We service standby generators at customers' sites and must prove each one under load before handing it back.
We need a mobile resistive load bank that draws a known load and gets rid of it as heat, with no water on site.

1. Load: 200 kW continuous at 400 V, three phases and neutral, 50 Hz, with equal phases at every setting.
2. Any load from 1 to 200 kW can be set to the kilowatt. The operator can add up marked values without a table.
3. It runs outdoors from -20 to 50 °C, in rain, to IP23.
4. Mean exhaust temperature is at most 140 °C at 45 °C ambient.
5. Closed for travel, it is at most 1,650 mm long, 1,500 mm wide and 1,450 mm high, and weighs at most 500 kg.
6. Two people can roll and park it on a hard floor. A forklift takes it from two opposite sides, with tines up to 160 x 60 mm, 1,000 mm long, at 370 mm centres. A crane takes it with a four-leg sling.
7. Our load cables are 22 to 28 mm across and the earth cable 15 to 19 mm, all with M12 lugs. A pull on a cable must not reach its terminal.
8. Its own consumption comes from a site supply of 400 V, five-wire, at most 6 A. The phase rotation of that supply may be either way.
9. The load drops by itself if cooling fails, if the unit overheats or if a door is opened. Nothing restarts by itself.
10. With everything open that opens without a tool, a 12 mm test finger touches nothing live.
11. Two people can exchange failed heating parts without a hoist, lifting at most 40 kg at a time.
12. Volts, amps, power and frequency are shown on the unit and sent over a serial link.
13. We expect to buy 200 a year. This is a middle-priced working tool: cost matters, but not ahead of safe operation.

---

**What 200 kW asks for**

1. **Current.** 200,000 / (1.732 x 400) = 289 A a phase. Each phase turns 66.7 kW into heat at 231 V, so it must measure 0.8 ohms.

2. **Air.** A fan of 2.5 m³/s is chosen. About 2.3 m³/s should pass the heaters, and the rest cools the switchgear. At 45 °C air weighs 1.11 kg/m³, so the rise is 200 / (2.3 x 1.11 x 1.005) = 78 K (72 K at 20 °C) and the mean exhaust is 123 °C.

**Where the hot air goes**

3. **Straight through, end to end.** Air enters one end of a 1,200 x 1,300 x 1,070 mm cabinet and leaves at the other. A roof outlet would be open to falling rain. Each end has a hood with eleven louvre blades and a mesh with gaps of 10.5 mm. A hinged flap shuts each hood for travel, and two locking stays hold it open.

4. **Fan before the heaters.** Behind them its motor would stand in 123 °C air, and the fan would have to move a quarter more volume for the same mass. The 630 mm axial fan sits on a bulkhead in a galvanised duct, 720 x 780 mm inside.

5. **Switchgear beside the duct.** Its plate is 880 x 920 mm. Standing above the duct it would make the unit at least 163 + 780 + 920 = 1,863 mm high, against 1,450 allowed. Slots behind the fan bleed cold air across the switchgear, and this air returns through a gap round the duct's inlet. The cables enter at the cold end.

**Nine steps from four coils**

6. **Steps of 1, 2, 2, 5, 10, 10, 20, 50 and 100 kW** reach every whole kilowatt to 200 and add up easily. A binary series needs only eight switches, but its 64 kW step would take 6.4 standard elements a phase. The chosen steps need only coils of 16, 32, 80 and 160 ohms. Each step is a star with the same elements in every phase. The 100 kW step is switched as two 50 kW halves, so three like contactors and fuse sets serve 150 kW.

7. **Sheathed, finned elements.** Open coils would put live wire in a damp airstream. Here a nichrome coil lies in magnesium oxide inside an earthed stainless tube, 15 mm across and 750 mm long. The largest gives 231² / 16 = 3.33 kW. The bare tube has 0.035 m², or 94 kW/m². The 163 fins add about 0.25 m². A sheath temperature of about 400 °C is an estimate, still to be tested.

8. **Four trays.** There are 69 elements of about 1.1 kg: fins 0.50, sheath 0.28, filling 0.25, the rest 0.10. One rack would weigh nearly 100 kg. A main tray weighs 15 x 1.1 + 5 = 22 kg, and the fine tray 24 x 1.1 + 5 = 31 kg. Each slides out through the front door and stops at a tab until it is lifted 4 mm. The elements are bolted at one end and slide at the other, as they grow by 750 x 17e-6 x 380 = 5 mm.

**Terminals that survive a spanner and a tugged cable**

9. **Bars** are 30 x 5 mm copper: 289 / 150 = 1.9 A/mm² in the full section. All four pass through one window in the steel bracket, so the bracket does not close round a single phase.

10. **Stud board.** An M12 nut takes some 68 N m, which would swing a bar about its end bolt. A glass-epoxy board holds the stud heads and ties four insulators together, 75 mm apart in a line. The outer ones take 68,000 x 112.5 / 28,125 = 272 N, which the maker's bending strength has yet to be checked against.

11. **Cleats.** Two nylon halves on two M8 studs grip the load cables ahead of the terminals. The paired grooves are 20 mm deep in all, so even a 22 mm cable is squeezed, if all four are of one size: beside 28 mm ones it would have 20 + 8 = 28 mm and be loose. The earth cable has a cleat of its own, with grooves 14 mm deep in all, on two M5 studs. In a shared cleat, 28 mm load cables would hold the halves 8 mm apart and leave 14 + 8 = 22 mm for the earth cable, so even a 19 mm one would be loose. A 19 mm one could in turn leave 20 + 5 = 25 mm for 22 mm load cables.

**When the load must let go**

12. **One safety chain.** Stop button, three door switches, four exhaust thermostats, cabinet thermostat, phase monitor, motor breaker, fan contactor and air-pressure switch lie in series. Any of them drops every load contactor. The relays close only on a fresh press. The pressure switch compares the duct's inlet with the fan's throat, so a shut flap is noticed as well as a stopped fan. An outside isolator with two on positions corrects the site's phase rotation. There is no isolator in the load circuit, so studs, bars and fuses stay live behind screwed covers until the generator's breaker is opened. So do the leads from the fuses to the contactors and the meter, outside these covers. A plate on each of these covers and on the front door tells the user to lock that breaker open before unscrewing a cover or tray, and to prove the terminals dead before touching them.

**Carrying it**

13. **Frame and base.** The frame is 30 x 30 x 2 mm tube with 1.5 mm skins. Four braked castors carry 250 kg each. If only two touch the floor, each bears about 220 kg if the weight is central, which is still to be worked out. The fork pockets are 195 x 78 mm at 370 mm centres. Bearers 220 mm either side of the middle are level with the pocket tops, so a 1,000 mm tine lies under both. Four M16 eyes are bolted through the roof and through 6 mm plates between the top rails.

**Making 200 a year**

- Cabinet, doors, hoods, duct, trays and brackets: laser-cut and folded sheet, with no dedicated tools. Bends are square where possible and holes are cut flat. Painted parts are powder coated after welding. The control panel is then printed with each step's kilowatts.
- Frame tubes: sawn, drilled and vented for welding.
- Fins: 200 x 69 x 163 = 2.25 million a year, so they are stamped. The 27,600 pins are cold headed and the beads pressed and fired.
- Sheaths: filled, then swaged from 16 to 15 mm to pack the powder. Fins and flanges are furnace brazed on.
- Bars: cut, bent, drilled and tinned. Element links: laser-cut copper, nickel plated.
- Cleats, stud board and terminal cover: routed from plate.
- Bought: fan, castors, eyes, hinges, locks, stays, mesh, coils, contactors, fuses, meter, controller, relays, switches, insulators and warning plates.

**Order of assembly**

1. Weld and coat the cabinet; fit eyes, grommets and castors.
2. Build the duct with its fan, slide it in from the outlet end and bolt it down.
3. Build the elements and trays; slide the trays in.
4. Wire the switchgear plate on the bench, set it on its two ledges and bolt it back. Fit brace and cleats.
5. Fit the isolator and the wired control panel, connect the looms, then fit shield and terminal cover and stick on their warning plates.
6. Hang the doors, stick the third plate on the front one, and screw on the hoods.
7. Test insulation, resistance, earth, airflow and every trip.

**Check against the brief**

1. 200 kW, equal phases: met by calculation, 3 x 50 + 50 = 200 kW; continuous running to be tested.
2. 1 kW steps: met at 400 V in nominal values, which add up to 200. The coils' tolerance must still be set, as 0.5% of 200 kW is already 1 kW. The print of each value beside its switch isn't in the model yet.
3. Temperature range and IP23: to be tested.
4. Exhaust: 123 °C calculated; to be tested, as it rests on the estimated flow.
5. Size: met, 1,476 x 1,323 x 1,296 mm over flaps, hinges and eyes, against 1,650 x 1,500 x 1,450, and about 1,440 mm wide with the castors turned outward. Mass: not shown. Against 500 kg allowed, the design figure is 400 kg, but a tally of pieces comes nearer 440 kg. The wiring must be added, and the first unit weighed.
6. Fork interface: met, as 195 x 78 mm pockets take 160 x 60 mm tines. Rolling and both kinds of lift: to be tested.
7. M12 studs: met, five fitted. Cable sizes: met only if the four load cables are of one size, which the buyer is to confirm; otherwise each needs its own cleat. The thinnest cables are squeezed by 22 - 20 = 2 mm and 15 - 14 = 1 mm. With the thickest, halves, gap and nut take 60 + 8 + 8.8 = 76.8 mm of the 80 mm load studs, and 60 + 5 + 5.9 = 70.9 mm of the 75 mm earth studs. Passing the lugs through the grommets, and the pull: to be tested.
8. Auxiliary supply: met while running, 2.7 A for the fan and 1.2 A for control on the busiest phase, 3.9 A of the 6 allowed; either rotation. Missed at the start: switched straight on, the fan takes about 6 x 2.7 = 16 A for a moment, which is to be tested on a site supply. Question to the buyer, to be answered before release: is that allowed, or must a frequency converter start it? The model has no converter; its type and its place on the switchgear plate would have to be worked out.
9. Trips and restart: provided for; each to be tested.
10. Test finger: not met yet. Heater terminals lie bare behind both large doors. The door switches drop the contactors, but the neutral stays connected and a welded contactor would keep a phase live. Screwed covers must be added, then tested with both large doors and the terminal door open.
11. Heating parts: mass met, 31 kg at most of the 40 allowed; the exchange by two people to be tested.
12. Meter and serial link: both fitted; the readings sent over the link to be tested.
13. Volume: suits the processes. Price: not costed.

**Trade-offs**

- With both flaps up the unit is about 3.2 m long.
- The fork base leaves 163 - 115 = 48 mm of ground clearance, which suits hard floors only.
- The neutral cable bends more tightly than the others below its lug. This stays open: its radius must be worked out, and the cleat moved if the cable's limit forbids it.

design.py (build123d, millimetres) builds the pieces and their assembly, and ends with product, the parts list, where each made piece names the folder of its shop programs. Its other words: bodies: what moves as one, the first standing still; joins: how the copies of a body hold; joints: a tree, each at 0 in the pose drawn; stops: copies that meet at the end of a range; loops: pins that close a linkage; cables: drawn only; order: each copy with the way it comes from, and how far; show: about six seconds of the product at work; yearly: how many are made in a year; spec: the ratings, loads, sizes and flows of such a product; drives: what moves each axis; tools: tool points with their payload; harnesses: wires and cables with their ends, holds and runs, cut to length; fills: oil, gas, sand, potting or vacuum in a vessel, not drawn. Part 1 of 7:

FILE: design.py
"""Mobile resistive AC load bank: 200 kW at 400 V three-phase, in nine steps, cooled by one axial fan."""

import math

from build123d import *


# Air flows along +x. A wall's own axes are u to the right, v up from the cabinet's mid height, and z outward.

# ---- Sheet and fasteners
THIN, SKIN, STOUT, THICK = 1.2, 1.5, 2, 3
CLEARANCE = {3: 3.2, 4: 4.5, 5: 5.5, 6: 7, 8: 9, 10: 10.5, 12: 13.5, 16: 17, 22: 22.5}
HEXAGON = {5: 8, 6: 10, 8: 13, 10: 16, 12: 18, 16: 24, 20: 30, 22: 27}
NUT_HEIGHT = {5: 4.7, 6: 5.2, 8: 6.8, 10: 5, 12: 10.8, 16: 13, 20: 10, 22: 5}
BOLT_HEAD = {6: 4, 8: 5.3, 12: 7.5}
PAN_HEAD = {3: (5.6, 2.4), 4: (8, 3.1), 4.2: (8, 3.5), 4.8: (9.1, 4), 5: (9.5, 3.7), 6: (12, 4.6)}
SUNK_HEAD, BACK_NUT_H, STUD_L, STUD_FLANGE = 11.2, 6, 16, 2
CAPTIVE_WASHER = {5: (11, 1.2), 6: (14, 1.5), 8: (18, 2), 12: (29, 3)}  # conical, DIN 6796: across, thick
CLINCH = {5: (8.7, 2, 6.4), 6: (11, 4, 8.7), 8: (12.7, 5.5, 10.5)}  # body across, body high, hole
RIVET_NUT_D, RIVET_NUT_L, RIVET_NUT_HEAD, RIVET_NUT_BULGE = 7, 9, (8, 0.5), (8.6, 1.2)  # M5, as set
TAPPING_PILOT, TAPPING_L = {4.2: 3.3, 4.8: 3.8}, 13
LEAD_GROMMET, CABLE_GROMMET, EARTH_GROMMET, SMALL_GROMMET = (40, 32, 46), (38, 32, 43), (30, 24, 35), (16, 12, 21)  # hole, bore, across
GROMMET_LIP, MEMBRANE_T, MEMBRANE_SLIT, GLAND_HOLE = 1, 1, 0.5, 20.3

# ---- Cabinet
LENGTH, WIDTH, HEIGHT = 1200, 1300, 1070
CASTOR_HEIGHT, PAD = 157, 6
MID = CASTOR_HEIGHT + PAD + HEIGHT / 2
TUBE, TUBE_WALL, TUBE_R, VENT_D = 30, 2, 3, 4  # frame
INSIDE_L, INSIDE_W = LENGTH - 2 * SKIN, WIDTH - 2 * SKIN
FLOOR_V, ROOF_V = STOUT - HEIGHT / 2, HEIGHT / 2 - SKIN
POST_X, POST_Y = (INSIDE_L - TUBE) / 2, (INSIDE_W - TUBE) / 2
ROOF_RAIL_X = 200
DRAIN_D, DRAIN_PITCH = 6, (840, 500)  # for spray and condensate
BASE_L, BASE_W, BASE_H, BASE_FLANGE = 700, INSIDE_W, 115, 40
POCKET_W, POCKET_H, POCKET_PITCH, POCKET_UP = 195, 78, 370, 4
FORK_BEARER_PITCH, FORK_BEARER_H, FORK_WINDOW, FORK_LIP = 440, 60, 220, (212, 40)  # over the fork lanes
FORK_BAY = (BASE_L - 3 * THICK) / 2
EYE_X, EYE_Y = 500, 570
EYE_TURNS = (55, 135, 45, 135)
EYE_PLATE_L, EYE_PLATE_W = 130, 100
EYE_SEAL_D, EYE_SEAL_BORE, EYE_SEAL_T = 35, 16.5, 1
CORNERS = ((-1, -1), (1, -1), (1, 1), (-1, 1))

# ---- Castors
CASTOR_X, CASTOR_Y = 536, 592
CASTOR_TURNS = (110, 192, 180, -5)
CASTOR_PLATE, CASTOR_HOLES, CASTOR_STEEL = (115, 100), (84, 72), 4
WHEEL_D, WHEEL_W, TRAIL, FORK_W = 125, 40, 38, 48
AXLE_Z = WHEEL_D / 2 - CASTOR_HEIGHT
FORK_TOP, FORK_ROOF = -22, -25
PEDAL_X, PEDAL_Z, PEDAL_SWING = 72, -33, 15

# ---- Doors
DOOR_GAP, DOOR_DEPTH = 3, 20
REBATE, LIP, GASKET_T, GASKET_W = 24, 30, 6, 8
ELEMENT_DOOR, ELEMENT_DOOR_X = (725, 1000), 197.5
GEAR_DOOR = (1040, 1000)
TERMINAL_DOOR, TERMINAL_DOOR_V = (280, 420), -235
BAY_Y = 472  # middle of control panel and terminal door
HINGE, SMALL_HINGE, LEAF_T, HINGE_PITCH, SMALL_HINGE_PITCH = 60, 50, 6, 368, 220
LOCK_D, LOCK_H, LOCK_INSET, LOCK_PITCH = 40, 11, 61, 600
CAM_T, CAM_W, CAM_REACH, CAM_SQUARE = 4, 20, 45, 9
LOCK_FLATS, LOCK_HOLE_FLATS = 19.8, 20.2  # keep the barrel from turning
STIFFENER_W, STIFFENER_H, STIFFENER_L = 50, 16, 900
SWITCH_INSET, SWITCH_DOWN = 70, 20  # door interlock
SLOT_H, SLOT_V = 45, -477.5
GLAND_PLATE, GLAND_PLATE_UP = (292, 55), 2.5
LIP_STUD_AT = (-80, 190)  # for the terminal door's earth strap

# ---- Hoods and flaps
AIR_Y = -140
HOOD_W, HOOD_H, HOOD_DEPTH, HOOD_SLOPE = 810, 850, 114, 15
HOOD_FLANGE_W, HOOD_FLANGE_H = 880, 916
HOOD_SCREW_U, HOOD_SCREW_V = 421, (-443, -240, 0, 240, 443)
HOOD_SCREW_L, HOOD_SCREW_HEAD = 8.8, ((12, 1.6), (11, 1.6), (10, 6))  # under the washers; plain washer, spring washer and head
AIR_OPENING = (770, 816)
BLADES, BLADE_PITCH, BLADE_LOWEST = 11, 70, -340
BLADE_T, BLADE_BACK, BLADE_FRONT, BLADE_FALL, BLADE_LIP = 1, 6, 50, 36, 14
MESH_WIRE, MESH_PITCH, MESH_COUNT = 2, (100, 12.5), (8, 67)
FLAP_Z, FLAP_TOP, FLAP_BOTTOM, FLAP_FOLD, FLAP_FOLD_END, FLAP_OPEN = 117, 413, -474, 21, -420, 90
BOSS_D, BOSS_L, BOSS_THREAD, PIVOT_LUG_T = 16, 40, 12, 4
PIVOT_V, PIVOT_Z, GRIP_V = 405.5, FLAP_Z - BOSS_D / 2, FLAP_BOTTOM + BOSS_D / 2
SHOULDER_D, SHOULDER_L, SHOULDER_THREAD, PIVOT_HOLE = 8, 5, 6, 8.3
BRACKET_SCREWS = ((-412, 34), (-438, 99))  # v, z
BRACKET_T, STAY_LUG_T, STAY_OFFSET, LUG_NUT_D = 8, 4, 1.5, 12
RIB_V, RIB_H, RIB_END, RIB_TAPER = (-375, 380), 18, 8, 120
CATCH_V, CATCH_Z, CATCH_L, CATCH_PITCH = -408, 94, 44, 28
STAY_FOOT, STAY_HEAD = (-400, 70), (130, 90)  # v, z
STAY_SHUT = math.dist(STAY_FOOT, STAY_HEAD)
STAY_TRAVEL = math.dist(STAY_FOOT, (PIVOT_V + STAY_HEAD[1] - PIVOT_Z, PIVOT_Z + PIVOT_V - STAY_HEAD[0])) - STAY_SHUT
STAY_SLIDER = 105  # from the foot to the slider's stop face
STAY_TAIL, STAY_RESERVE = 30, 6  # from the foot to the slider's end, and the stroke left when the flap is shut
STAY_U = HOOD_W / 2 - SKIN - BRACKET_T
STAY_LUG_U = STAY_U - STAY_OFFSET + SHOULDER_THREAD - STAY_LUG_T / 2

# ---- Duct and fan
DUCT_L, DUCT_W, DUCT_H, DUCT_FLANGE = 1196, 720, 780, 20
DUCT_X = (LENGTH - DUCT_L) / 2
COLLAR = (800, 840)
BEARER_X, BEARER_L, BEARER_FLANGE, DUCT_BOLT_PITCH = 545, 740, 40, 560
BULKHEAD_X, BULKHEAD_FLANGE = -140, 25
FAN_D, FAN_L, FAN_FLANGE_D, FAN_CIRCLE, FAN_BOLT_COUNT, FAN_BLADES, FAN_RPM = 630, 300, 706, 680, 8, 7, 1420
IMPELLER_Z, MOTOR_D, MOTOR_L, MOTOR_Z, SHAFT_D = 55, 160, 240, 105, 24
FAN_BELL, FAN_FOOT_PITCH, FAN_FOOT_W, FAN_FOOT_L = 12, 330, 30, 280
FAN_RAIL_W, FAN_RAIL_L, FAN_RAIL_H = 55, 450, 35
FAN_BOX, FAN_BOX_TURN, FAN_BOX_GLAND, FAN_CABLE_D = (48, 90, 90), 225, 18, 8
AIR_SWITCH_H, NIPPLE_PITCH, NIPPLE_Z, NIPPLE_REACH, TAP_REACH = 56, 18, 16, 56, 22
THROAT_TAP_Z, THROAT_TAP_R, THROAT_TAP_TURN = 270, 340, 150
HOSE_D, ELBOW_W = 6, 10
BLEED_X, BLEED_SLOT, BLEED_PITCH, BLEED_COUNT = -50, (80, 10), 30, 18

# ---- Trays and elements
TRAY_X, TRAY_PITCH, TRAY_COUNT = 285, 190, 4
TRAY_FACE_W, TRAY_W, TRAY_H, TRAY_LAP, TRAY_ARM, TRAY_RIB = 480, 440, 178, 6, 24, 25
TRAY_SCREWS, END_SCREWS = (462, 120), (412, 110)
TRAY_GRIP, TRAY_GRIP_PITCH, HAND_SLOT, HAND_SLOT_Z = (120, 52), 220, (95, 26), 27
TRAY_WINDOW, REAR_WINDOW = (TRAY_W + 2, TRAY_H + 1), (432, 164)
END_PLATE_Z, TRAY_LIFT, TRAY_STOP_W = -719, 4, 60
RUNNER_W, RUNNER_H, RUNNER_LIP, RUNNER_GAUGE = 26, 11, 14, TRAY_W + 3
ROW_PITCH, ROW_SPAN, STAGGER = 54, 350, 13
MAIN_COLUMNS, FINE_COLUMNS = 5, 8
FINE_OHMS = (160, 80, 80, 32, 16, 16, 16, 16)  # by column: 1, 2, 2, 5, 10, 10 kW, and two columns for 20 kW
COIL_WIRE, COIL_GRAMS = {16: 0.9, 32: 0.7, 80: 0.5, 160: 0.4}, {16: 50, 32: 37, 80: 24, 160: 19}  # by ohms
SHEATH_D, SHEATH_L, SHEATH_PROUD = 15, 750, 14
SHEATH_STOCK_D, SHEATH_STOCK_WALL = 16, 1  # as it is filled; swaging thickens the wall and takes a sixth off the bore's area
SHEATH_BORE = round(math.sqrt(SHEATH_D ** 2 - 4 * SHEATH_STOCK_WALL * (SHEATH_STOCK_D - SHEATH_STOCK_WALL)), 2)
FIN_BORE, FLANGE_BORE, FACE_HOLE, SLIDE_HOLE = 15.1, 15.2, 17, 15.5  # room for the braze, for its fillet, and to slide
FIN_W, FIN_H, FIN_CLIP, FIN_T, FIN_PITCH, FIN_COUNT, FIN_LOCK = 38, 30, 10, 0.4, 4, 163, 6
FLANGE_W, FLANGE_T = 28, 4
BEAD_D, BEAD_L, BEAD_PROUD, BEAD_FLATS = 14.5, 16, 10, 8.3
PIN_D, PIN_SHANK_D, PIN_SHANK, PIN_THREAD, COIL_LAP = 5, 6, 66, 12, 8
PIN_FLATS, PIN_COLLAR, PIN_KEY = 8, 5, 2.5  # the hexagon, and its length outside and inside the bead
PIN_NECK_D, PIN_NECK = 4.5, 1  # where the rolled thread runs out
PIN_Z = SHEATH_L / 2 + BEAD_PROUD
COIL_L = 2 * (PIN_Z - PIN_SHANK + COIL_LAP)
LINK_W, LINK_T, STAR_W, STAR_T, STAR_ARM = 18, 2, 14, 0.5, 28

# ---- Switchgear
PLATE_X, PLATE_Y, PLATE_W, PLATE_H, PLATE_FLANGE = -30, 310, 880, 920, 20
PLATE_POST_X, PLATE_STUD_V, PLATE_HOLE, PLATE_WASHER = (-350, 387), 415, 14, (24, 8.4, 2)  # the holes take up the weldment's tolerance
LEDGE_L, SLING_PITCH, SLING_V, SLING_HOLE = 30, 830, 442, 16
BAR_W, BAR_T, BAR_END_X, BAR_PAST_STUD = 30, 5, 365, 18
BAR_V = {"L1": -95, "L2": -155, "L3": -215, "N": -275}
STUD_Y = {"L1": 560, "L2": 515, "L3": 470, "N": 425}
STUD_HEAD, STUD_HOLE, TERMINAL_BOLT_L = (24, 4.5), 12.5, 40
BARRIER_V = {"L1": -110, "L2": -165, "L3": -225, "N": -285}
BARRIER_L, BARRIER_H, BARRIER_FOOT, BARRIER_GAP, BARRIER_SCREW_X, BARRIER_SCREW_PITCH = 100, 80, 18, 3, 11, 40
COVER, COVER_R, COVER_V, COVER_PILLAR, COVER_PILLAR_Y, COVER_PILLAR_V = (216, 326), 3, -220, 100, (385, 540), (-66, -304)
NEUTRAL_END_X, NEUTRAL_TAPS_X = -255, (-310, -335, -360, -385, -410)  # four trays, and the meter
INSULATOR_D, INSULATOR_H, INSULATOR_X, STUD_OVERHANG = 32, 40, (-275, 348), 36
END_INSULATOR_H, STUD_PLATE_T = 30, 4
STUD_BOARD_T, STUD_BOARD_R, STUD_BOARD_RIM, STUD_HEAD_HOLE, END_BOLT_HOLE = 5, 3, 18, 24.3, 8.4
TERMINAL_X, TERMINAL_W, TERMINAL_H, TERMINAL_V, TERMINAL_FLANGE = -460, 290, 376, -213, 34
TERMINAL_LIP = (266, 24)  # the bracket's top edge, folded over the bars: length, width
BRACE_L, BRACE_LEG, BRACE_Y, BRACE_V, BRACE_PITCH, BRACE_END, BRACE_SLOT = 370, 22, 605, -210, 310, 8, 9
EARTH_Y, EARTH_V, EARTH_TAPS, EARTH_BAR_END = 520, -350, (-32, 30, 52), 12
AUX_Y, AUX_V, AUX_PITCH, AUX_FRONT, AUX_REAR, AUX_CUTOUT, AUX_MOUTH_Z = 390, -340, 10, (26, 54, 24), (22, 50, 16), (22.2, 50.4), -11
CT_X, CT_FEET, CT_H, CT_TERMINALS = -350, 46, 76, 18
FUSE_BASE_H, NH_MOUTH_Z, D02_MOUTHS_Z = 200, 10, (10, 22, 34)
NH_X, NH_POLE, NH_CLIPS, NH_BLADE_Z = (-200, -95, 10), 33, 56.5, 40
D02_X, D02_PITCH, METER_FUSE_X, D02_AMPS = 85, 37, -312, (35, 20, 20, 10, 4, 4, 4, 4)  # the last guards the meter's voltage leads
CONTACTOR_V, CONTACTOR_X, CONTACTOR_PITCH = 85, 82, 47
LONG_RAIL, SHORT_RAIL, RAIL_H, RAIL_PITCH, LONG_RAIL_X = 750, 425, 7.5, 25, 20
PLUG_STRIP_X, HEADER, HEADER_PITCH = -302, (82, 9, 8), 26  # two sockets for plugs of 16 poles at 5.08
STARTER_X, STARTER_V, CONTROL_X, CONTROL_V = 60, -356, 105, 346
STARTER_ROW = {"Supply breaker-1": -100, "Control breaker-1": -54, "Phase monitor-1": -15, "Motor breaker-1": 38, "Fan contactor-1": 100, "Mains terminal strip-1": 195}
CONTROL_ROW = {"Cabinet thermostat-1": -90, "Controller-1": 15, "Control terminal strip-1": 162, "Enable relay-1": 231, "Enable relay-2": 254, "Power supply-1": 292}
HOUSINGS = {  # width, height, depth at the terminals, height and depth of the nose, terminals in a row, their pitch
    "Large contactor": (85, 127, 100, 91, 122, 3, 24), "Medium contactor": (45, 85, 66, 49, 88, 3, 13),
    **dict.fromkeys(("Small contactor", "Fan contactor"), (45, 77, 60, 41, 82, 4, 10)),
    "Supply breaker": (71.2, 86, 44, 45, 66, 4, 17.8), "Control breaker": (17.8, 86, 44, 45, 66, 1, 17.8), "Motor breaker": (56, 89, 48, 45, 72, 4, 14),
    "Phase monitor": (22.5, 90, 48, 45, 66, 3, 7), "Enable relay": (22.5, 90, 48, 45, 80, 3, 7),
    **dict.fromkeys(("Mains terminal strip", "Control terminal strip"), (104, 48, 36, 14, 40, 20, 5.2)), "Plug strip": (92, 86, 30, 54, 36, 16, 5.08),
    "Controller": (170, 90, 42, 58, 72, 32, 5), "Power supply": (52.5, 90, 36, 45, 55, 5, 7.5), "Cabinet thermostat": (33, 60, 28, 34, 36, 1, 10)}
MOUTH_UNDER, MOUTH_DEPTH, COIL_Z, COIL_INSETS = 14, 10, 15, (6, 14)
BRIDGES = {"Mains terminal strip": ((1, 2, 3), (4, 5, 6), (7, 8, 9, 10, 11, 12)),
           "Control terminal strip": ((1, 3), (2, 4), (6, 7), (8, 9), (10, 11), (12, 13), (16, 17, 18), (19, 20))}
BOARD, BOARD_R, BOARD_T, BOARD_HOLES, BOARD_X, STANDOFF = (220, 100), 3, 1.6, (105, 90), -245, 12
BOARD_PLUGS = {"J1": (0, 35), "J2": (0, -34), "J3": (-88, -34)}
SHIELD_X, SHIELD_V, SHIELD_LEG = (-448, 384), (-260, -50), (-231, -372)  # outside; the leg's corner lies beyond the neutral bar
SHIELD_SKIRT, SKIRT_PLAY, LEAD_SLOT, SHIELD_NOTCH = 146, 3, 11, (4, 76)  # a test finger is 12 across
SHIELD_VENT, SHIELD_VENTS = (40, 4), (56, 10)
PILLAR, PILLAR_INSET = 150, 14
WARNING_PLATE, WARNING_PLATE_T, WARNING_X, WARNING_UP = (100, 60), 1, -388, 300  # on the shield beside the fuses, and high on the front door

# ---- Terminal bay and cable cleats
PARTITION_X, PARTITION_Y, BAY_PLAY, WELD_LAND = -474, 318.5, 3, 5
BAY_LAP_X, BAY_LAP_Y = -450, 360  # roof and seat lap the bracket, clear of the plate's way in
EARTH_CABLE_Y, AUX_GLAND_Y = 384, 346  # each load cable enters in line with its stud
CLEAT_X, CLEAT_V, CLEAT_LEAN = -529, -415, 30
CLEAT_L, CLEAT_Y, CLEAT_H, CLEAT_T, CLEAT_CHAMFER = 171, 492.5, 30, 25, 2
LOAD_GROOVE, EARTH_GROOVE = (14, 10), (9.5, 7)  # radius, depth: for cables of 22 to 28, and of 15 to 19
CLEAT_STUD_PITCH, CLEAT_STUD_L = 90, 80  # each stud stands midway between two cables
EARTH_CLEAT_L, EARTH_CLEAT_PITCH, EARTH_CLEAT_STUD_L = 42, 31, 75  # fits between the load cleat and the lip of the door frame
SEAT_KNEE_V, SEAT_NOTCH = -472, (10, 32)

# ---- Control panel
PANEL, PANEL_R, PANEL_V, PANEL_OPENING, PANEL_SCREWS = (310, 430), 3, 290, (250, 380), (276, 201)
PANEL_GASKET, PANEL_GASKET_T, PANEL_GAP = ((308, 428), (252, 382)), 3, 2  # outside and inside, free and squeezed
METER_CUTOUT, METER_CASE, METER_AT, METER_PEGS = 92, 91.4, (-55, 115), (-16, -28)
METER_DEPTH, METER_ROWS, METER_WAYS, METER_PITCH = 72, 64, 8, 7.5
STOP_AT, LAMPS_AT = (70, 140), ((45, 75), (95, 75))
BUTTON_V, BUTTON_PITCH, BUTTON_STROKE = 5, 60, 3
ROCKER_CUTOUT, ROCKER_BOOT, ROCKER_PITCH, ROCKER_V = (19.2, 12.9), (24, 18), (60, 45), -105
PANEL_STUD_AT, METER_PORT_U, METER_PORT, SOCKET_PORT = (-25, 45), 19, (12.5, 8, 6), (12, 8, 9)

# ---- Isolator of the auxiliary supply, between panel and terminal door
ISOLATOR_V, ISOLATOR_PLATE, ISOLATOR_GRIP, ISOLATOR_SWING = 25, (64, 64, 6), (46, 12, 16), 60
ISOLATOR_KEY, ISOLATOR_KEYWAY = (3, 12.6, 1.3), (3.2, 12.9)  # width, reach from the axis, height
ISOLATOR_BLOCK, ISOLATOR_NECK, ISOLATOR_POLES, ISOLATOR_POLES_Z = (46, 46, 64), (-16, -26), (24, 12), -52

# ---- What carries the wiring
TAB = (0.8, 4.8, 8)
DEVICE_TABS, ROCKER_TABS, SWITCH_TABS, PROBE_TABS, AIR_TABS = (10, -38), (7, -11), (20, -27.5), (8, 28), (10, AIR_SWITCH_H)  # pitch, z of their root
NARROW, WIDE, SLOT_PITCH, SLOT_W, SLOT_FLOOR = 25, 40, 20, 10, 4  # wire ducts
EDGE_TRUNK_V, COIL_TRUNK_V, STARTER_TRUNK_V, SIDE_TRUNK_X, LINK_TRUNK_X, TRUNK_L, STARTER_TRUNK_L = 442, 250, -270, -405, -215, 740, 540
GATE_W, FAN_GATE_X, DOOR_2_GATE_X, DOOR_3_GATE_V, CABLE_GATES_X = 24, 165, -375, 110, (-400, -15, 5, 135, 155, 175)
CT_GATE_V, METERING_GATE_V, PANEL_GATE_V, AIR_GATE_V, TIE_SLOT = -326, 0, 180, 370, (4, 8)
LEAD_TRAY_W, LEAD_TRAY_L, LEAD_TRAY_H, LEAD_TRAY_X, LEAD_TRAY_V, LANE_PITCH, LANE_BRIDGE, LANE_TIES = 200, 700, 15, -65, -30, 50, 18, (160, 5)
ANGLE_L, ANGLE_H, ANGLE_FOOT, ANGLE_SLOT_UP, ANGLE_TIES = 800, 30, 20, 5, (95, 9)
LACING_FOOT, LEAD_BAR, LEAD_BAR_X, PANEL_BAR, PANEL_BAR_U = 18, (256, 20, 40), 230, (372, 12, 58), 11  # bars: length, width, height
CABLE_BAR, CABLE_BAR_U = (PANEL_BAR[0], 16, 106), 70
GROMMET_X, GROMMET_V, SWITCH_REACH = (*NH_X, 60), 210, 50


# ======== Places

def wall(x, y, v, turn):
    """An upright face; turn 0 looks toward -y, 90 toward +x."""
    return Pos(x, y, MID + v) * Rot(0, 0, turn) * Rot(90, 0, 0)


def gear(x, v, height=0):
    """A place on the switchgear plate."""
    return wall(x, PLATE_Y + height, v, 180)


def on(frames, *places):
    """Each place (a point or a location) on each frame."""
    return [frame * (place if isinstance(place, Location) else Pos(*place)) for frame in frames for place in places]


def within(frame, places):
    return [frame.inverse() * place for place in places]


def grid(across, up, columns=2, rows=2):
    return [((i - (columns - 1) / 2) * across, (j - (rows - 1) / 2) * up) for j in range(rows) for i in range(columns)]


def behind(depth):
    """On the far side of a sheet, looking away from it."""
    return Pos(0, 0, -depth) * Rot(180, 0, 0)


def both_sides(u, v, z, way=1):
    """Left and right on a hood, with z pointing outboard (way 1) or inboard (-1)."""
    return [Pos(side * u, v, z) * Rot(0, 90 * side * way, 0) for side in (-1, 1)]


def hood_fall(z):
    return z * math.tan(math.radians(HOOD_SLOPE))


def element_row(columns, row=0):
    return [(ROW_SPAN * (k / (columns - 1) - 0.5), row * ROW_PITCH + STAGGER * (-1) ** k) for k in range(columns)]


def element_field(columns):
    """Rows L1, L2 and L3 from the top."""
    return [point for row in (1, 0, -1) for point in element_row(columns, row)]


def tab_roots(pitch, z):
    return [(side * pitch / 2, 0, z) for side in (-1, 1)]


def hinge_holes(size, side):
    return [(side * 0.3 * size, way * 0.3 * size) for way in (-1, 1)]


FRONT, BACK = wall(0, -WIDTH / 2, 0, 0), wall(0, WIDTH / 2, 0, 180)
INLET, OUTLET = wall(-LENGTH / 2, 0, 0, -90), wall(LENGTH / 2, 0, 0, 90)
FLOOR, ROOF = Pos(0, 0, MID + FLOOR_V), Pos(0, 0, MID + HEIGHT / 2)
POST_Z = MID + (FLOOR_V + ROOF_V) / 2
RAIL_V = (FLOOR_V + TUBE / 2, ROOF_V - TUBE / 2)
HINGE_POST = Pos(-POST_X, POST_Y, POST_Z)
BASE_V = -(HEIGHT + BASE_H) / 2
POCKET_CHANNELS = [wall(0, side * BASE_W / 2, BASE_V, 90 + 90 * side) for side in (-1, 1)]
BASE_CHANNELS = [wall(x, 0, BASE_V, math.copysign(90, x)) for x in (-BASE_L / 2, THICK / 2, BASE_L / 2)]
FORK_BEARERS = [wall(x, y, -HEIGHT / 2, 90 + math.copysign(90, y)) for x, y in grid(FORK_BAY + THICK, FORK_BEARER_PITCH)]
EYES = on([ROOF], *[(i * EYE_X, j * EYE_Y) for i, j in CORNERS])
CASTORS = [Pos(i * CASTOR_X, j * CASTOR_Y, CASTOR_HEIGHT) for i, j in CORNERS]
FORKS = [castor * Rot(0, 0, turn) for castor, turn in zip(CASTORS, CASTOR_TURNS)]
WHEELS = on(FORKS, Pos(TRAIL, 0, AXLE_Z) * Rot(-90, 0, 0))
PEDALS = on(FORKS, (PEDAL_X, 0, PEDAL_Z))
CASTOR_BOLTS = on(CASTORS, *grid(*CASTOR_HOLES))
SIDE_RAIL_VENTS = [(CASTOR_Y + CASTOR_HOLES[1] / 2 - POST_Y, way * (CASTOR_X - CASTOR_HOLES[0] / 2)) for way in (-1, 1)]  # they also clear the castor bolts
CROSS_RAIL_VENTS = [(CASTOR_X + CASTOR_HOLES[0] / 2 - POST_X, way * (CASTOR_Y - CASTOR_HOLES[1] / 2)) for way in (-1, 1)]

DOOR_SIZES = (ELEMENT_DOOR, GEAR_DOOR, TERMINAL_DOOR)
DOORS = [FRONT * Pos(ELEMENT_DOOR_X, 0), BACK, INLET * Pos(-BAY_Y, TERMINAL_DOOR_V)]
HINGE_LINES = [door * Pos((DOOR_GAP - w) / 2, 0) for door, (w, h) in zip(DOORS, DOOR_SIZES)]
HINGES = on(HINGE_LINES[:2], *grid(0, HINGE_PITCH, 1, 3))
SMALL_HINGES = on(HINGE_LINES[2:], *grid(0, SMALL_HINGE_PITCH, 1, 2))
HINGE_SETS = ((HINGES[:3], HINGE), (HINGES[3:], HINGE), (SMALL_HINGES, SMALL_HINGE))
JAMB_SCREWS = [on(hinges, *hinge_holes(size, -1)) for hinges, size in HINGE_SETS]
DOOR_SCREWS = [on(hinges, *hinge_holes(size, 1)) for hinges, size in HINGE_SETS]
DOOR_LOCKS = [on([door * Pos(w / 2 - LOCK_INSET, 0)], *grid(0, LOCK_PITCH, 1, n)) for door, (w, h), n in zip(DOORS, DOOR_SIZES, (2, 2, 1))]
LOCKS = sum(DOOR_LOCKS, [])
STIFFENERS = on(DOORS[:1], (0, 0, -SKIN)) + on(DOORS[1:2], *[(side * GEAR_DOOR[0] / 6, 0, -SKIN) for side in (-1, 1)])
DOOR_SWITCHES = [door * Pos(w / 2 - SWITCH_INSET, h / 2 - SWITCH_DOWN, -REBATE) for door, (w, h) in zip(DOORS, DOOR_SIZES)]
DOOR_STUD_AT = ((85, 200), (85, 200), (2 * LIP, 2 * LIP))  # from the lower hinged corner, so that each earth strap runs along the hinges
DOOR_STUDS = [door * Pos(u - w / 2, v - h / 2) * behind(SKIN) for door, (w, h), (u, v) in zip(DOORS, DOOR_SIZES, DOOR_STUD_AT)]
FLOOR_STUDS = on([FLOOR], (-60, -585), (400, 590), (-200, -585))  # for the two large doors and the duct
TERMINAL_FRAME = DOORS[2] * Pos(0, 0, -REBATE)
FRAME_STUD = FLOOR * Pos(-270, 580)
CABLE_SLOT = INLET * Pos(-BAY_Y, SLOT_V, -SKIN)
*CABLE_ENTRIES, EARTH_ENTRY = on([CABLE_SLOT], *[(BAY_Y - y, 0) for y in (*STUD_Y.values(), EARTH_CABLE_Y)])
AUX_GLAND = CABLE_SLOT * Pos(BAY_Y - AUX_GLAND_Y, 0) * Rot(0, 0, 90)
ISOLATOR = INLET * Pos(-BAY_Y, ISOLATOR_V)
ISOLATOR_MOUTHS = [[(ISOLATOR_BLOCK[0] / 2, side * ISOLATOR_POLES[0] / 2, ISOLATOR_POLES_Z + z) for v, z in grid(*ISOLATOR_POLES, 1, 4)] for side in (1, -1)]

CLEAT, EARTH_CLEAT = [wall(CLEAT_X, y, CLEAT_V, -90) * Rot(-CLEAT_LEAN, 0, 0) for y in (CLEAT_Y, EARTH_CABLE_Y)]
CLEAT_GROOVES = [(CLEAT_Y - y, *LOAD_GROOVE) for y in STUD_Y.values()]
CLEAT_HOLES, EARTH_CLEAT_HOLES = [grid(pitch, 0, 2, 1) for pitch in (CLEAT_STUD_PITCH, EARTH_CLEAT_PITCH)]
BAY_FLOOR_V, BAY_ROOF_V = TERMINAL_V - TERMINAL_H / 2 - BAY_PLAY, TERMINAL_V + TERMINAL_H / 2 + BAY_PLAY + SKIN
PARTITION, CLEAT_SEAT = [wall(CLEAT_X, y, CLEAT_V, 0) for y in (PARTITION_Y, PARTITION_Y + SKIN)]
SEAT_KNEE, SEAT_BROW = [Vector((CLEAT_H + THICK / 2) / math.cos(math.radians(CLEAT_LEAN)) + v * math.tan(math.radians(CLEAT_LEAN)), v)
                        for v in (SEAT_KNEE_V - CLEAT_V, BAY_FLOOR_V - THICK / 2 - CLEAT_V)]
ROOF_GROMMET = Pos(REBATE - LENGTH / 2 - SWITCH_TABS[1] + SWITCH_REACH, DOOR_SWITCHES[2].position.Y, MID + BAY_ROOF_V)

HOODS = [wall(-LENGTH / 2, AIR_Y, 0, -90), wall(LENGTH / 2, AIR_Y, 0, 90)]
HOOD_HOLES = [(side * HOOD_SCREW_U, v) for side in (-1, 1) for v in HOOD_SCREW_V]
STAY_WAY = (0, STAY_HEAD[0] - STAY_FOOT[0], STAY_HEAD[1] - STAY_FOOT[1])
STAYS = on(HOODS, *[Plane((side * STAY_U, *STAY_FOOT), x_dir=STAY_WAY, z_dir=(-side, 0, 0)).location for side in (-1, 1)])
STAY_HEADS = on(STAYS, (STAY_SHUT, 0, STAY_OFFSET))
CATCHES = on(HOODS, *[Plane((side * STAY_U, CATCH_V, CATCH_Z), x_dir=(0, 0, 1), z_dir=(-side, 0, 0)).location for side in (-1, 1)])
CATCH_HOLES = grid(0, CATCH_PITCH, 1, 2)
PIVOTS = on(HOODS, *both_sides(HOOD_W / 2 - (PIVOT_LUG_T + SHOULDER_L) / 2, PIVOT_V, PIVOT_Z))

DUCT_FRONT_Y, DUCT_BACK_Y = AIR_Y - DUCT_W / 2 - THIN, AIR_Y + DUCT_W / 2 + THIN
DUCT_FRONT, DUCT_BACK = wall(DUCT_X, DUCT_FRONT_Y, 0, 0), wall(DUCT_X, DUCT_BACK_Y, 0, 180)
DUCT_DECK, DUCT_TOP = Pos(DUCT_X, AIR_Y, MID - DUCT_H / 2), Pos(DUCT_X, AIR_Y, MID + DUCT_H / 2 + THIN)
BEARER_H = -DUCT_H / 2 - THIN - FLOOR_V
BEARERS = [wall(side * BEARER_X, AIR_Y, FLOOR_V + BEARER_H / 2, 90 * side) for side in (-1, 1)]
DUCT_BOLTS = on([Pos(0, AIR_Y, MID - DUCT_H / 2)], *grid(2 * BEARER_X - BEARER_FLANGE, DUCT_BOLT_PITCH))
FAN = wall(BULKHEAD_X, AIR_Y, 0, -90)
FAN_HOLES = [Rot(0, 0, 360 * (k + 0.5) / FAN_BOLT_COUNT) * Pos(FAN_CIRCLE / 2, 0) for k in range(FAN_BOLT_COUNT)]
FAN_BOX_AT = Rot(0, 0, FAN_BOX_TURN) * Pos((FAN_D + FAN_BOX[0]) / 2 + 1, 0, FAN_L / 2)
FAN_RAILS = on([Pos(BULKHEAD_X - FAN_RAIL_L / 2, AIR_Y, MID - DUCT_H / 2 + FAN_RAIL_H) * Rot(0, 0, 90)], *grid(FAN_FOOT_PITCH, 0, 2, 1))
FAN_GLAND = wall(-520, DUCT_BACK_Y, -305, 180)
AIR_SWITCH, AIR_SWITCH_HOLES = wall(-525, DUCT_BACK_Y, 310, 180), grid(0, 100, 1, 2)
AIR_NIPPLES = [Pos(u, 0, NIPPLE_Z) * Rot(90, 0, 0) for u, v in grid(NIPPLE_PITCH, 0, 2, 1)]  # high side, low side
THROAT_TAP = Rot(0, 0, THROAT_TAP_TURN) * Pos(THROAT_TAP_R, 0, THROAT_TAP_Z)
PRESSURE_TAP = wall(-490, DUCT_BACK_Y, 120, 180) * Rot(0, 0, 90)  # before the fan, and beside the switchgear plate
HOSE_GROMMET = wall((AIR_SWITCH * AIR_NIPPLES[1]).position.X, DUCT_BACK_Y, THROAT_TAP.position.Y, 180)
PROBE_HEAD_D, PROBE_HEAD_H, RESET_D, RESET_H = 26, 20, 4, 3  # the thermostat's head and its reset button
DUCT_STUD = wall(-200, DUCT_FRONT_Y, -300, 0)
LEAD_TRAYS = [wall(LEAD_TRAY_X, DUCT_FRONT_Y - LEAD_TRAY_H, LEAD_TRAY_V, 0), DUCT_TOP * Pos(LEAD_TRAY_X - DUCT_X, 0, LEAD_TRAY_H)]

TRAY_V = [v for u, v in grid(0, TRAY_PITCH, 1, TRAY_COUNT)]
TRAYS = [wall(TRAY_X, DUCT_FRONT_Y, v, 0) for v in TRAY_V]  # from below: two halves of 100 kW, 50 kW, the fine steps
TRAY_COLUMNS = (MAIN_COLUMNS, MAIN_COLUMNS, MAIN_COLUMNS, FINE_COLUMNS)
EXHAUST_PROBES = [wall(550, DUCT_BACK_Y, v, 180) for v in TRAY_V]  # one in the wake of each tray
TRAY_FIXINGS = on(TRAYS, *grid(*TRAY_SCREWS))
RUNNERS = on(TRAYS, *[Pos(side * ((RUNNER_GAUGE - RUNNER_W) / 2 - STOUT), -TRAY_H / 2, -THIN - DUCT_W / 2) * Rot(-90, 0, 90 - 90 * side) for side in (-1, 1)])
END_PLATES = on(TRAYS, (0, 0, END_PLATE_Z))
FLANGES = [tray * Pos(*point) for tray, columns in zip(TRAYS, TRAY_COLUMNS) for point in element_row(columns)]
FLANGE_HOLES = grid(0, ROW_PITCH, 1, 2)
ELEMENT_Z = SHEATH_PROUD - SHEATH_L / 2
ELEMENTS = [tray * Pos(*point, ELEMENT_Z) for tray, columns in zip(TRAYS, TRAY_COLUMNS) for point in element_field(columns)]
ELEMENT_OHMS = [16] * 9 * MAIN_COLUMNS + list(FINE_OHMS) * 3
ELEMENT_ENDS = on(ELEMENTS, (0, 0, PIN_Z), behind(PIN_Z))
UNDER_NUTS = [link for columns in TRAY_COLUMNS for k in range(3 * columns)  # the thickness of the link on each pin
              for link in ((LINK_T, LINK_T) if columns == MAIN_COLUMNS else (LINK_T * (k % columns >= columns - 2), STAR_T))]
PHASE_SIDES = on(TRAYS, (0, 0, ELEMENT_Z + PIN_Z + PIN_COLLAR))
STAR_SIDES = on(TRAYS, (0, 0, ELEMENT_Z - PIN_Z - PIN_COLLAR))

PLATE = gear(PLATE_X, 0)
PLATE_FIXINGS = [gear(x, way * PLATE_STUD_V) for way in (-1, 1) for x in PLATE_POST_X]
LEDGES = [gear(x, -(PLATE_H + TUBE) / 2, LEDGE_L / 2 - STOUT) for x in PLATE_POST_X]
TERMINAL_BRACKET = wall(TERMINAL_X, PLATE_Y + TERMINAL_W / 2, TERMINAL_V, -90)
TERMINAL_SCREWS = on([gear(TERMINAL_X + 20, TERMINAL_V)], *grid(0, TERMINAL_H / 2 - 20, 1, 3))
STUD_BOARD = wall(TERMINAL_X - END_INSULATOR_H, STUD_Y["N"], BAR_V["N"], -90)
STUD_BOARD_SEATS = [(STUD_Y["N"] - STUD_Y[name], v - BAR_V["N"]) for name, v in BAR_V.items()]
BAR_X = TERMINAL_X - END_INSULATOR_H - STUD_BOARD_T - STUD_PLATE_T
INSULATORS = [gear(x, v) for name, v in BAR_V.items() for x in INSULATOR_X if name != "N" or x < NEUTRAL_END_X]
END_INSULATORS = [wall(TERMINAL_X, STUD_Y[name] - STUD_OVERHANG, v, -90) for name, v in BAR_V.items()]
BRACE_X = (REBATE + SKIN - LENGTH / 2, TERMINAL_X + 2 * STOUT)
BRACE = wall(sum(BRACE_X) / 2, BRACE_Y, BRACE_V, 180)
BRACE_TO_FRAME, BRACE_TO_BRACKET = [on([wall(x, BRACE_Y - BRACE_LEG + BRACE_END, BRACE_V, turn)], *grid(0, BRACE_PITCH, 1, 2))
                                    for x, turn in ((BRACE_X[0] - SKIN, -90), (BRACE_X[1], 90))]
LOAD_STUDS = [wall(BAR_X - BAR_T, STUD_Y[name], v, -90) for name, v in BAR_V.items()]
EARTH_STUD, AUX_BLOCK = wall(TERMINAL_X, EARTH_Y, EARTH_V, -90), wall(TERMINAL_X, AUX_Y, AUX_V, -90)
BARRIERS = [Pos(TERMINAL_X, STUD_Y[name] + BAR_PAST_STUD + BARRIER_GAP, MID + v) * Rot(0, 0, 90) for name, v in BARRIER_V.items()]
BARRIER_HOLES = [Pos(BARRIER_SCREW_X, THICK, v) * Rot(-90, 0, 0) for u, v in grid(0, BARRIER_SCREW_PITCH, 1, 2)]
TERMINAL_COVER = wall(TERMINAL_X - COVER_PILLAR, BAY_Y, COVER_V, -90)
COVER_PILLARS = [wall(TERMINAL_X, y, v, -90) for y in COVER_PILLAR_Y for v in COVER_PILLAR_V]
EARTH_BOLTS = on([EARTH_STUD], *[Pos(0, v) * behind(STOUT + BAR_T) for v in EARTH_TAPS])
CTS = [gear(CT_X, BAR_V[name]) for name in ("L1", "L2", "L3")]
NH_BASES = [gear(x, BAR_V["L2"], INSULATOR_H + BAR_T) for x in NH_X]
D02_BASES = [gear(x, BAR_V["L2"], INSULATOR_H + BAR_T) for x in (*[D02_X + k * D02_PITCH for k in range(len(D02_AMPS) - 1)], METER_FUSE_X)]
CONTACTOR_RAIL, STARTER_RAIL, CONTROL_RAIL = gear(LONG_RAIL_X, CONTACTOR_V), gear(STARTER_X, STARTER_V), gear(CONTROL_X, CONTROL_V)
RAIL_SCREWS = on([CONTACTOR_RAIL], *grid(9 * RAIL_PITCH, 0, 4, 1)) + on([STARTER_RAIL, CONTROL_RAIL], *grid((SHORT_RAIL - RAIL_PITCH) / 2, 0, 3, 1))
CONTACTOR_ROW = {**{f"Large contactor-{k}": x for k, x in enumerate(NH_X, 1)}, "Medium contactor-1": CONTACTOR_X,
                 **{f"Small contactor-{k}": CONTACTOR_X + k * CONTACTOR_PITCH for k in range(1, 7)}}
LONG_ROW = {"Plug strip-1": PLUG_STRIP_X, **CONTACTOR_ROW}
DEVICES = {name: gear(x, v, RAIL_H) for row, v in ((LONG_ROW, CONTACTOR_V), (STARTER_ROW, STARTER_V), (CONTROL_ROW, CONTROL_V)) for name, x in row.items()}
SIGNAL_DUCT, COIL_DUCT, FOOT_DUCT, SIDE_DUCT, STARTER_DUCT, LINK_DUCT = [f"{name} wire duct-1" for name in ("Signal", "Coil", "Foot", "Side", "Starter", "Link")]
TRUNKS = {SIGNAL_DUCT: gear(SIDE_TRUNK_X + (TRUNK_L - WIDE) / 2, EDGE_TRUNK_V), FOOT_DUCT: gear(SIDE_TRUNK_X + (TRUNK_L - WIDE) / 2, -EDGE_TRUNK_V),
          COIL_DUCT: gear(SIDE_TRUNK_X + (TRUNK_L + WIDE) / 2, COIL_TRUNK_V), SIDE_DUCT: gear(SIDE_TRUNK_X, 0) * Rot(0, 0, 90),
          STARTER_DUCT: gear(LINK_TRUNK_X + (STARTER_TRUNK_L - SLOT_PITCH) / 2, STARTER_TRUNK_V),
          LINK_DUCT: gear(LINK_TRUNK_X, (STARTER_TRUNK_V - EDGE_TRUNK_V) / 2) * Rot(0, 0, 90)}
TRUNK_SIZES = {**dict.fromkeys((SIGNAL_DUCT, COIL_DUCT, FOOT_DUCT), (NARROW, WIDE, TRUNK_L)), SIDE_DUCT: (WIDE, NARROW, 2 * EDGE_TRUNK_V - NARROW),
               STARTER_DUCT: (NARROW, WIDE, STARTER_TRUNK_L), LINK_DUCT: (NARROW, WIDE, EDGE_TRUNK_V + STARTER_TRUNK_V - NARROW)}
TRUNK_GATES = {FOOT_DUCT: [gear(x, NARROW / 2 - EDGE_TRUNK_V) for x in (SIDE_TRUNK_X, LINK_TRUNK_X, FAN_GATE_X)],  # fingers broken out for a cable or a thick loom
               SIGNAL_DUCT: [gear(DOOR_2_GATE_X, EDGE_TRUNK_V + NARROW / 2),
                             *[gear(x, EDGE_TRUNK_V - NARROW / 2) for x in (BOARD_X, *CABLE_GATES_X)]],
               COIL_DUCT: [gear(BOARD_X - SLOT_W, COIL_TRUNK_V + NARROW / 2)],
               STARTER_DUCT: [gear(LINK_TRUNK_X, STARTER_TRUNK_V - NARROW / 2)],
               SIDE_DUCT: [gear(SIDE_TRUNK_X + side * WIDE / 2, v)
                           for side, levels in ((1, (METERING_GATE_V, PANEL_GATE_V, COIL_TRUNK_V)), (-1, (CT_GATE_V, ISOLATOR_V, DOOR_3_GATE_V, AIR_GATE_V)))
                           for v in levels]}
GROMMETS = [gear(x, GROMMET_V) for x in GROMMET_X]
TIE_ANGLES = [Plane((DOOR_SWITCHES[0].position.X, -100, MID + ROOF_V - ANGLE_H / 2), x_dir=(0, 1, 0), z_dir=(-1, 0, 0)).location,  # under the roof
              wall(PLATE_POST_X[1] + (TUBE + ANGLE_H) / 2, PLATE_Y - STOUT - (TUBE - ANGLE_FOOT) / 2, -60, 180) * Rot(0, 0, 90),  # on the plate's post
              wall(PLATE_X, PLATE_Y + WIDE, FLOOR_V + ANGLE_H / 2, 180),  # on the floor
              wall((INSIDE_L - ANGLE_H) / 2, PLATE_Y + ANGLE_H, 0, 0) * Rot(0, 0, 90)]  # on the outlet wall
BOARD_POSTS = on([gear(BOARD_X, CONTROL_V)], *grid(*BOARD_HOLES, 3, 2))
PILLARS = [gear(x, v) for x, foot in zip(INSULATOR_X, (SHIELD_LEG[1], SHIELD_V[0])) for v in (SHIELD_V[1] - PILLAR_INSET, foot + PILLAR_INSET)]
BAR_SHIELD = gear(SHIELD_LEG[0], SHIELD_V[0], PILLAR + STOUT)
WARNING_PLATES = [DOORS[0] * Pos(0, WARNING_UP), gear(WARNING_X, BAR_V["L2"], PILLAR + STOUT), TERMINAL_COVER * Pos(0, 0, THICK)]
DEVICE_SCREWS = on(CTS, *grid(CT_FEET, 0, 2, 1))

PANEL_SEAT = INLET * Pos(-BAY_Y, PANEL_V)
PANEL_FACE = PANEL_SEAT * Pos(0, 0, PANEL_GAP + STOUT)
PANEL_HOLES = grid(*PANEL_SCREWS, 2, 3) + grid(0, 2 * PANEL_SCREWS[1], 1, 2)
PANEL_STUD = PANEL_FACE * Pos(*PANEL_STUD_AT) * behind(STOUT)
BONDING_STUDS = [*DOOR_STUDS, *FLOOR_STUDS[:2], TERMINAL_FRAME * Pos(*LIP_STUD_AT), FLOOR_STUDS[2], DUCT_STUD, PANEL_STUD]
METER = PANEL_FACE * Pos(*METER_AT)
METER_MOUTHS = [(u, v, -METER_DEPTH) for u, v in grid(METER_PITCH, METER_ROWS, METER_WAYS, 2)[:METER_WAYS + 2]]  # volts and amps below, its supply above
METER_PORT_AT = Pos(METER_PORT_U, METER_ROWS / 2, -METER_DEPTH)
METER_SIDES = [Rot(0, 0, turn) * Pos(METER_CASE / 2, 0) for turn in (0, 180)]
SELECTOR, FAN_BUTTON, MASTER_BUTTON, SERIAL_SOCKET = on([PANEL_FACE * Pos(0, BUTTON_V)], *grid(BUTTON_PITCH, 0, 4, 1))
STOP_BUTTON, POWER_LAMP, FAULT_LAMP = on([PANEL_FACE], STOP_AT, *LAMPS_AT)
PANEL_DEVICES = [STOP_BUTTON, FAN_BUTTON, MASTER_BUTTON, SELECTOR, SERIAL_SOCKET, POWER_LAMP, FAULT_LAMP]
ROCKERS = on([PANEL_FACE * Pos(0, ROCKER_V)], *[Pos(u, v) * Rot(0, 0, 90) for u, v in grid(*ROCKER_PITCH, 3, 3)])


# ======== Features that many pieces share

UP = (Align.CENTER, Align.CENTER, Align.MIN)
DOWN = (Align.CENTER, Align.CENTER, Align.MAX)


def turned(*profile):
    """A solid of revolution about z, from points (radius, z)."""
    with BuildPart() as piece:
        with BuildSketch(Plane.XZ):
            Polygon(*profile, align=None)
        revolve(axis=Axis.Z)
    return piece.part


def sleeve(outside, bore, start, end):
    return turned((bore / 2, start), (outside / 2, start), (outside / 2, end), (bore / 2, end))

def folded(points, t, plane):
    """The section of a sheet whose middle line runs through the points; each inside radius is one thickness."""
    line = [Vector(*point) for point in points]
    ways = [(b - a).normalized() for a, b in zip(line, line[1:])]
    lefts = [Vector(-way.Y, way.X) for way in (ways[0], *ways, ways[-1])]
    mitres = [(a + b) * (t / 2 / (1 + a.dot(b))) for a, b in zip(lefts, lefts[1:])]
    with BuildSketch(plane) as section:
        Polygon(*[p - m for p, m in zip(line, mitres)], *[p + m for p, m in zip(line, mitres)][::-1], align=None)
        for k in range(1, len(line) - 1):
            inward = mitres[k] * math.copysign(1, ways[k - 1].cross(ways[k]).Z)
            fillet(section.vertices().sort_by_distance(line[k] + inward)[0], t)
            fillet(section.vertices().sort_by_distance(line[k] - inward)[0], 2 * t)
    return section.sketch


def flange(start, end, t, height, way=-1):
    """A square fold on the edge of a sheet that lies under z = 0, left of the line from start to end. The height is outside; way 1 folds it up."""
    along = Vector(*end) - Vector(*start)
    plane = Plane(start, x_dir=(along.Y, -along.X, 0), z_dir=-along)
    tip = height - t if way > 0 else -height
    with BuildPart() as piece:
        extrude(folded([(-t, -t / 2), (1.5 * t, -t / 2), (1.5 * t, tip)], t, plane), amount=along.length, dir=along.normalized())
    return piece.part


def pan(width, height, t, depth=0, sides="", way=-1):
    """A sheet of those outside sizes under z = 0, folded at the sides named: Left, Right, Top, Bottom."""
    left, right = -width / 2 + 2 * t * ("L" in sides), width / 2 - 2 * t * ("R" in sides)
    bottom, top = -height / 2 + 2 * t * ("B" in sides), height / 2 - 2 * t * ("T" in sides)
    corners = [(left, bottom), (right, bottom), (right, top), (left, top)]
    with BuildPart() as piece:
        with BuildSketch():
            Polygon(*corners, align=None)
        extrude(amount=-t)
        for side, start, end in zip("BRTL", corners, corners[1:] + corners[:1]):
            if side in sides:
                add(flange(start, end, t, depth, way))
    return piece.part


def hexagon(size, height):
    flats = HEXAGON[size]
    corner = flats / math.sqrt(3)
    bevel = 0.8 * (corner - flats / 2)
    with BuildPart() as piece:
        with BuildSketch():
            RegularPolygon(corner, 6)
        extrude(amount=height)
        add(turned((0, 0), (0.475 * flats, 0), (1.01 * corner, bevel), (1.01 * corner, height - bevel), (0.475 * flats, height), (0, height)), mode=Mode.INTERSECT)
    return piece.part


# ======== Fasteners

def make_nut(size, height=None):
    with BuildPart() as piece:
        add(hexagon(size, height or NUT_HEIGHT[size]))
        Hole(size / 2)
    return piece.part


def shank(size, length):
    lead = min(0.12 * size, 0.6)
    return turned((0, -length), (size / 2 - lead, -length), (size / 2, lead - length), (size / 2, 0), (0, 0))


def make_bolt(size, length):
    with BuildPart() as piece:
        add(hexagon(size, BOLT_HEAD[size]))
        add(shank(size, length))
    return piece.part


def make_washer_bolt(size, length):
    """Its captive conical washer lies pressed flat on z = 0, and takes up some of the length."""
    across, thick = CAPTIVE_WASHER[size]
    with BuildPart() as piece:
        Cylinder(across / 2, thick, align=UP)
        with Locations((0, 0, thick)):
            add(make_bolt(size, length))
    return piece.part


def make_washer_nut(size):
    """Its captive conical washer lies pressed flat on z = 0; the washer's plain bore passes over a stud's run-out."""
    across, thick = CAPTIVE_WASHER[size]
    with BuildPart() as piece:
        Cylinder(across / 2, thick, align=UP)
        Hole(CLEARANCE[size] / 2)
        with BuildSketch(Plane.XY.offset(thick)):
            RegularPolygon(HEXAGON[size] / 2, 6, major_radius=False)
        extrude(amount=NUT_HEIGHT[size])
        Hole(size / 2)
    return piece.part


def make_nylon_insert_nut(size):
    """ISO 7040."""
    flats = HEXAGON[size]
    with BuildPart() as piece:
        add(hexagon(size, NUT_HEIGHT[size]))
        with Locations((0, 0, NUT_HEIGHT[size])):
            Cone(0.47 * flats, 0.4 * flats, 0.3 * size, align=UP)
        Hole(size / 2)
    return piece.part


def pan_head(size):
    across, high = PAN_HEAD[size]
    with BuildPart() as piece:
        Cylinder(across / 2, high, align=UP)
        fillet(piece.edges().sort_by(Axis.Z)[-1], high / 2)
        with Locations(Pos(0, 0, high), Pos(0, 0, high) * Rot(0, 0, 90)):
            Box(across / 2, size / 5, high / 2, align=DOWN, mode=Mode.SUBTRACT)
    return piece.part


def make_pan_screw(size, length):
    with BuildPart() as piece:
        add(pan_head(size))
        add(shank(size, length))
    return piece.part


def make_tapping_screw(size):
    with BuildPart() as piece:
        add(pan_head(size))
        add(turned((0, -TAPPING_L), (0.1 * size, -TAPPING_L), (size / 2, 0.8 * size - TAPPING_L), (size / 2, 0), (0, 0)))
    return piece.part


def make_sunk_screw():
    with BuildPart() as piece:
        add(shank(5, 16))
        Cone(2.5, SUNK_HEAD / 2, (SUNK_HEAD - 5) / 2, align=DOWN)
        with BuildSketch():
            RegularPolygon(1.5, 6, major_radius=False)
        extrude(amount=-2.2, mode=Mode.SUBTRACT)
    return piece.part


def make_hood_screw():
    """M6 socket cap screw; its captive plain washer lies on z = 0, under the spring washer."""
    with BuildPart() as piece:
        add(shank(6, HOOD_SCREW_L))
        for across, high in HOOD_SCREW_HEAD:
            with BuildSketch(piece.faces().sort_by(Axis.Z)[-1]):
                Circle(across / 2)
            extrude(amount=high)
        chamfer(piece.edges().sort_by(Axis.Z)[-1], 0.6)
        with BuildSketch(piece.faces().sort_by(Axis.Z)[-1]):
            RegularPolygon(2.5, 6, major_radius=False)
        extrude(amount=-3.3, mode=Mode.SUBTRACT)
    return piece.part


def make_shoulder_screw():
    """Its shoulder stands on z = 0, with the M6 thread below."""
    with BuildPart() as piece:
        add(shank(6, SHOULDER_THREAD))
        Cylinder(SHOULDER_D / 2, SHOULDER_L, align=UP)
        with Locations((0, 0, SHOULDER_L)):
            Cylinder(7, 5, align=UP)
        chamfer(piece.edges().sort_by(Axis.Z)[-1], 0.6)
        with BuildSketch(piece.faces().sort_by(Axis.Z)[-1]):
            RegularPolygon(2, 6, major_radius=False)
        extrude(amount=-3, mode=Mode.SUBTRACT)
    return piece.part


def make_clinch_nut(size):
    across, high, hole = CLINCH[size]
    return turned((size / 2, -0.9), (hole / 2, -0.9), (hole / 2, 0), (across / 2, 0), (across / 2, high), (size / 2, high))
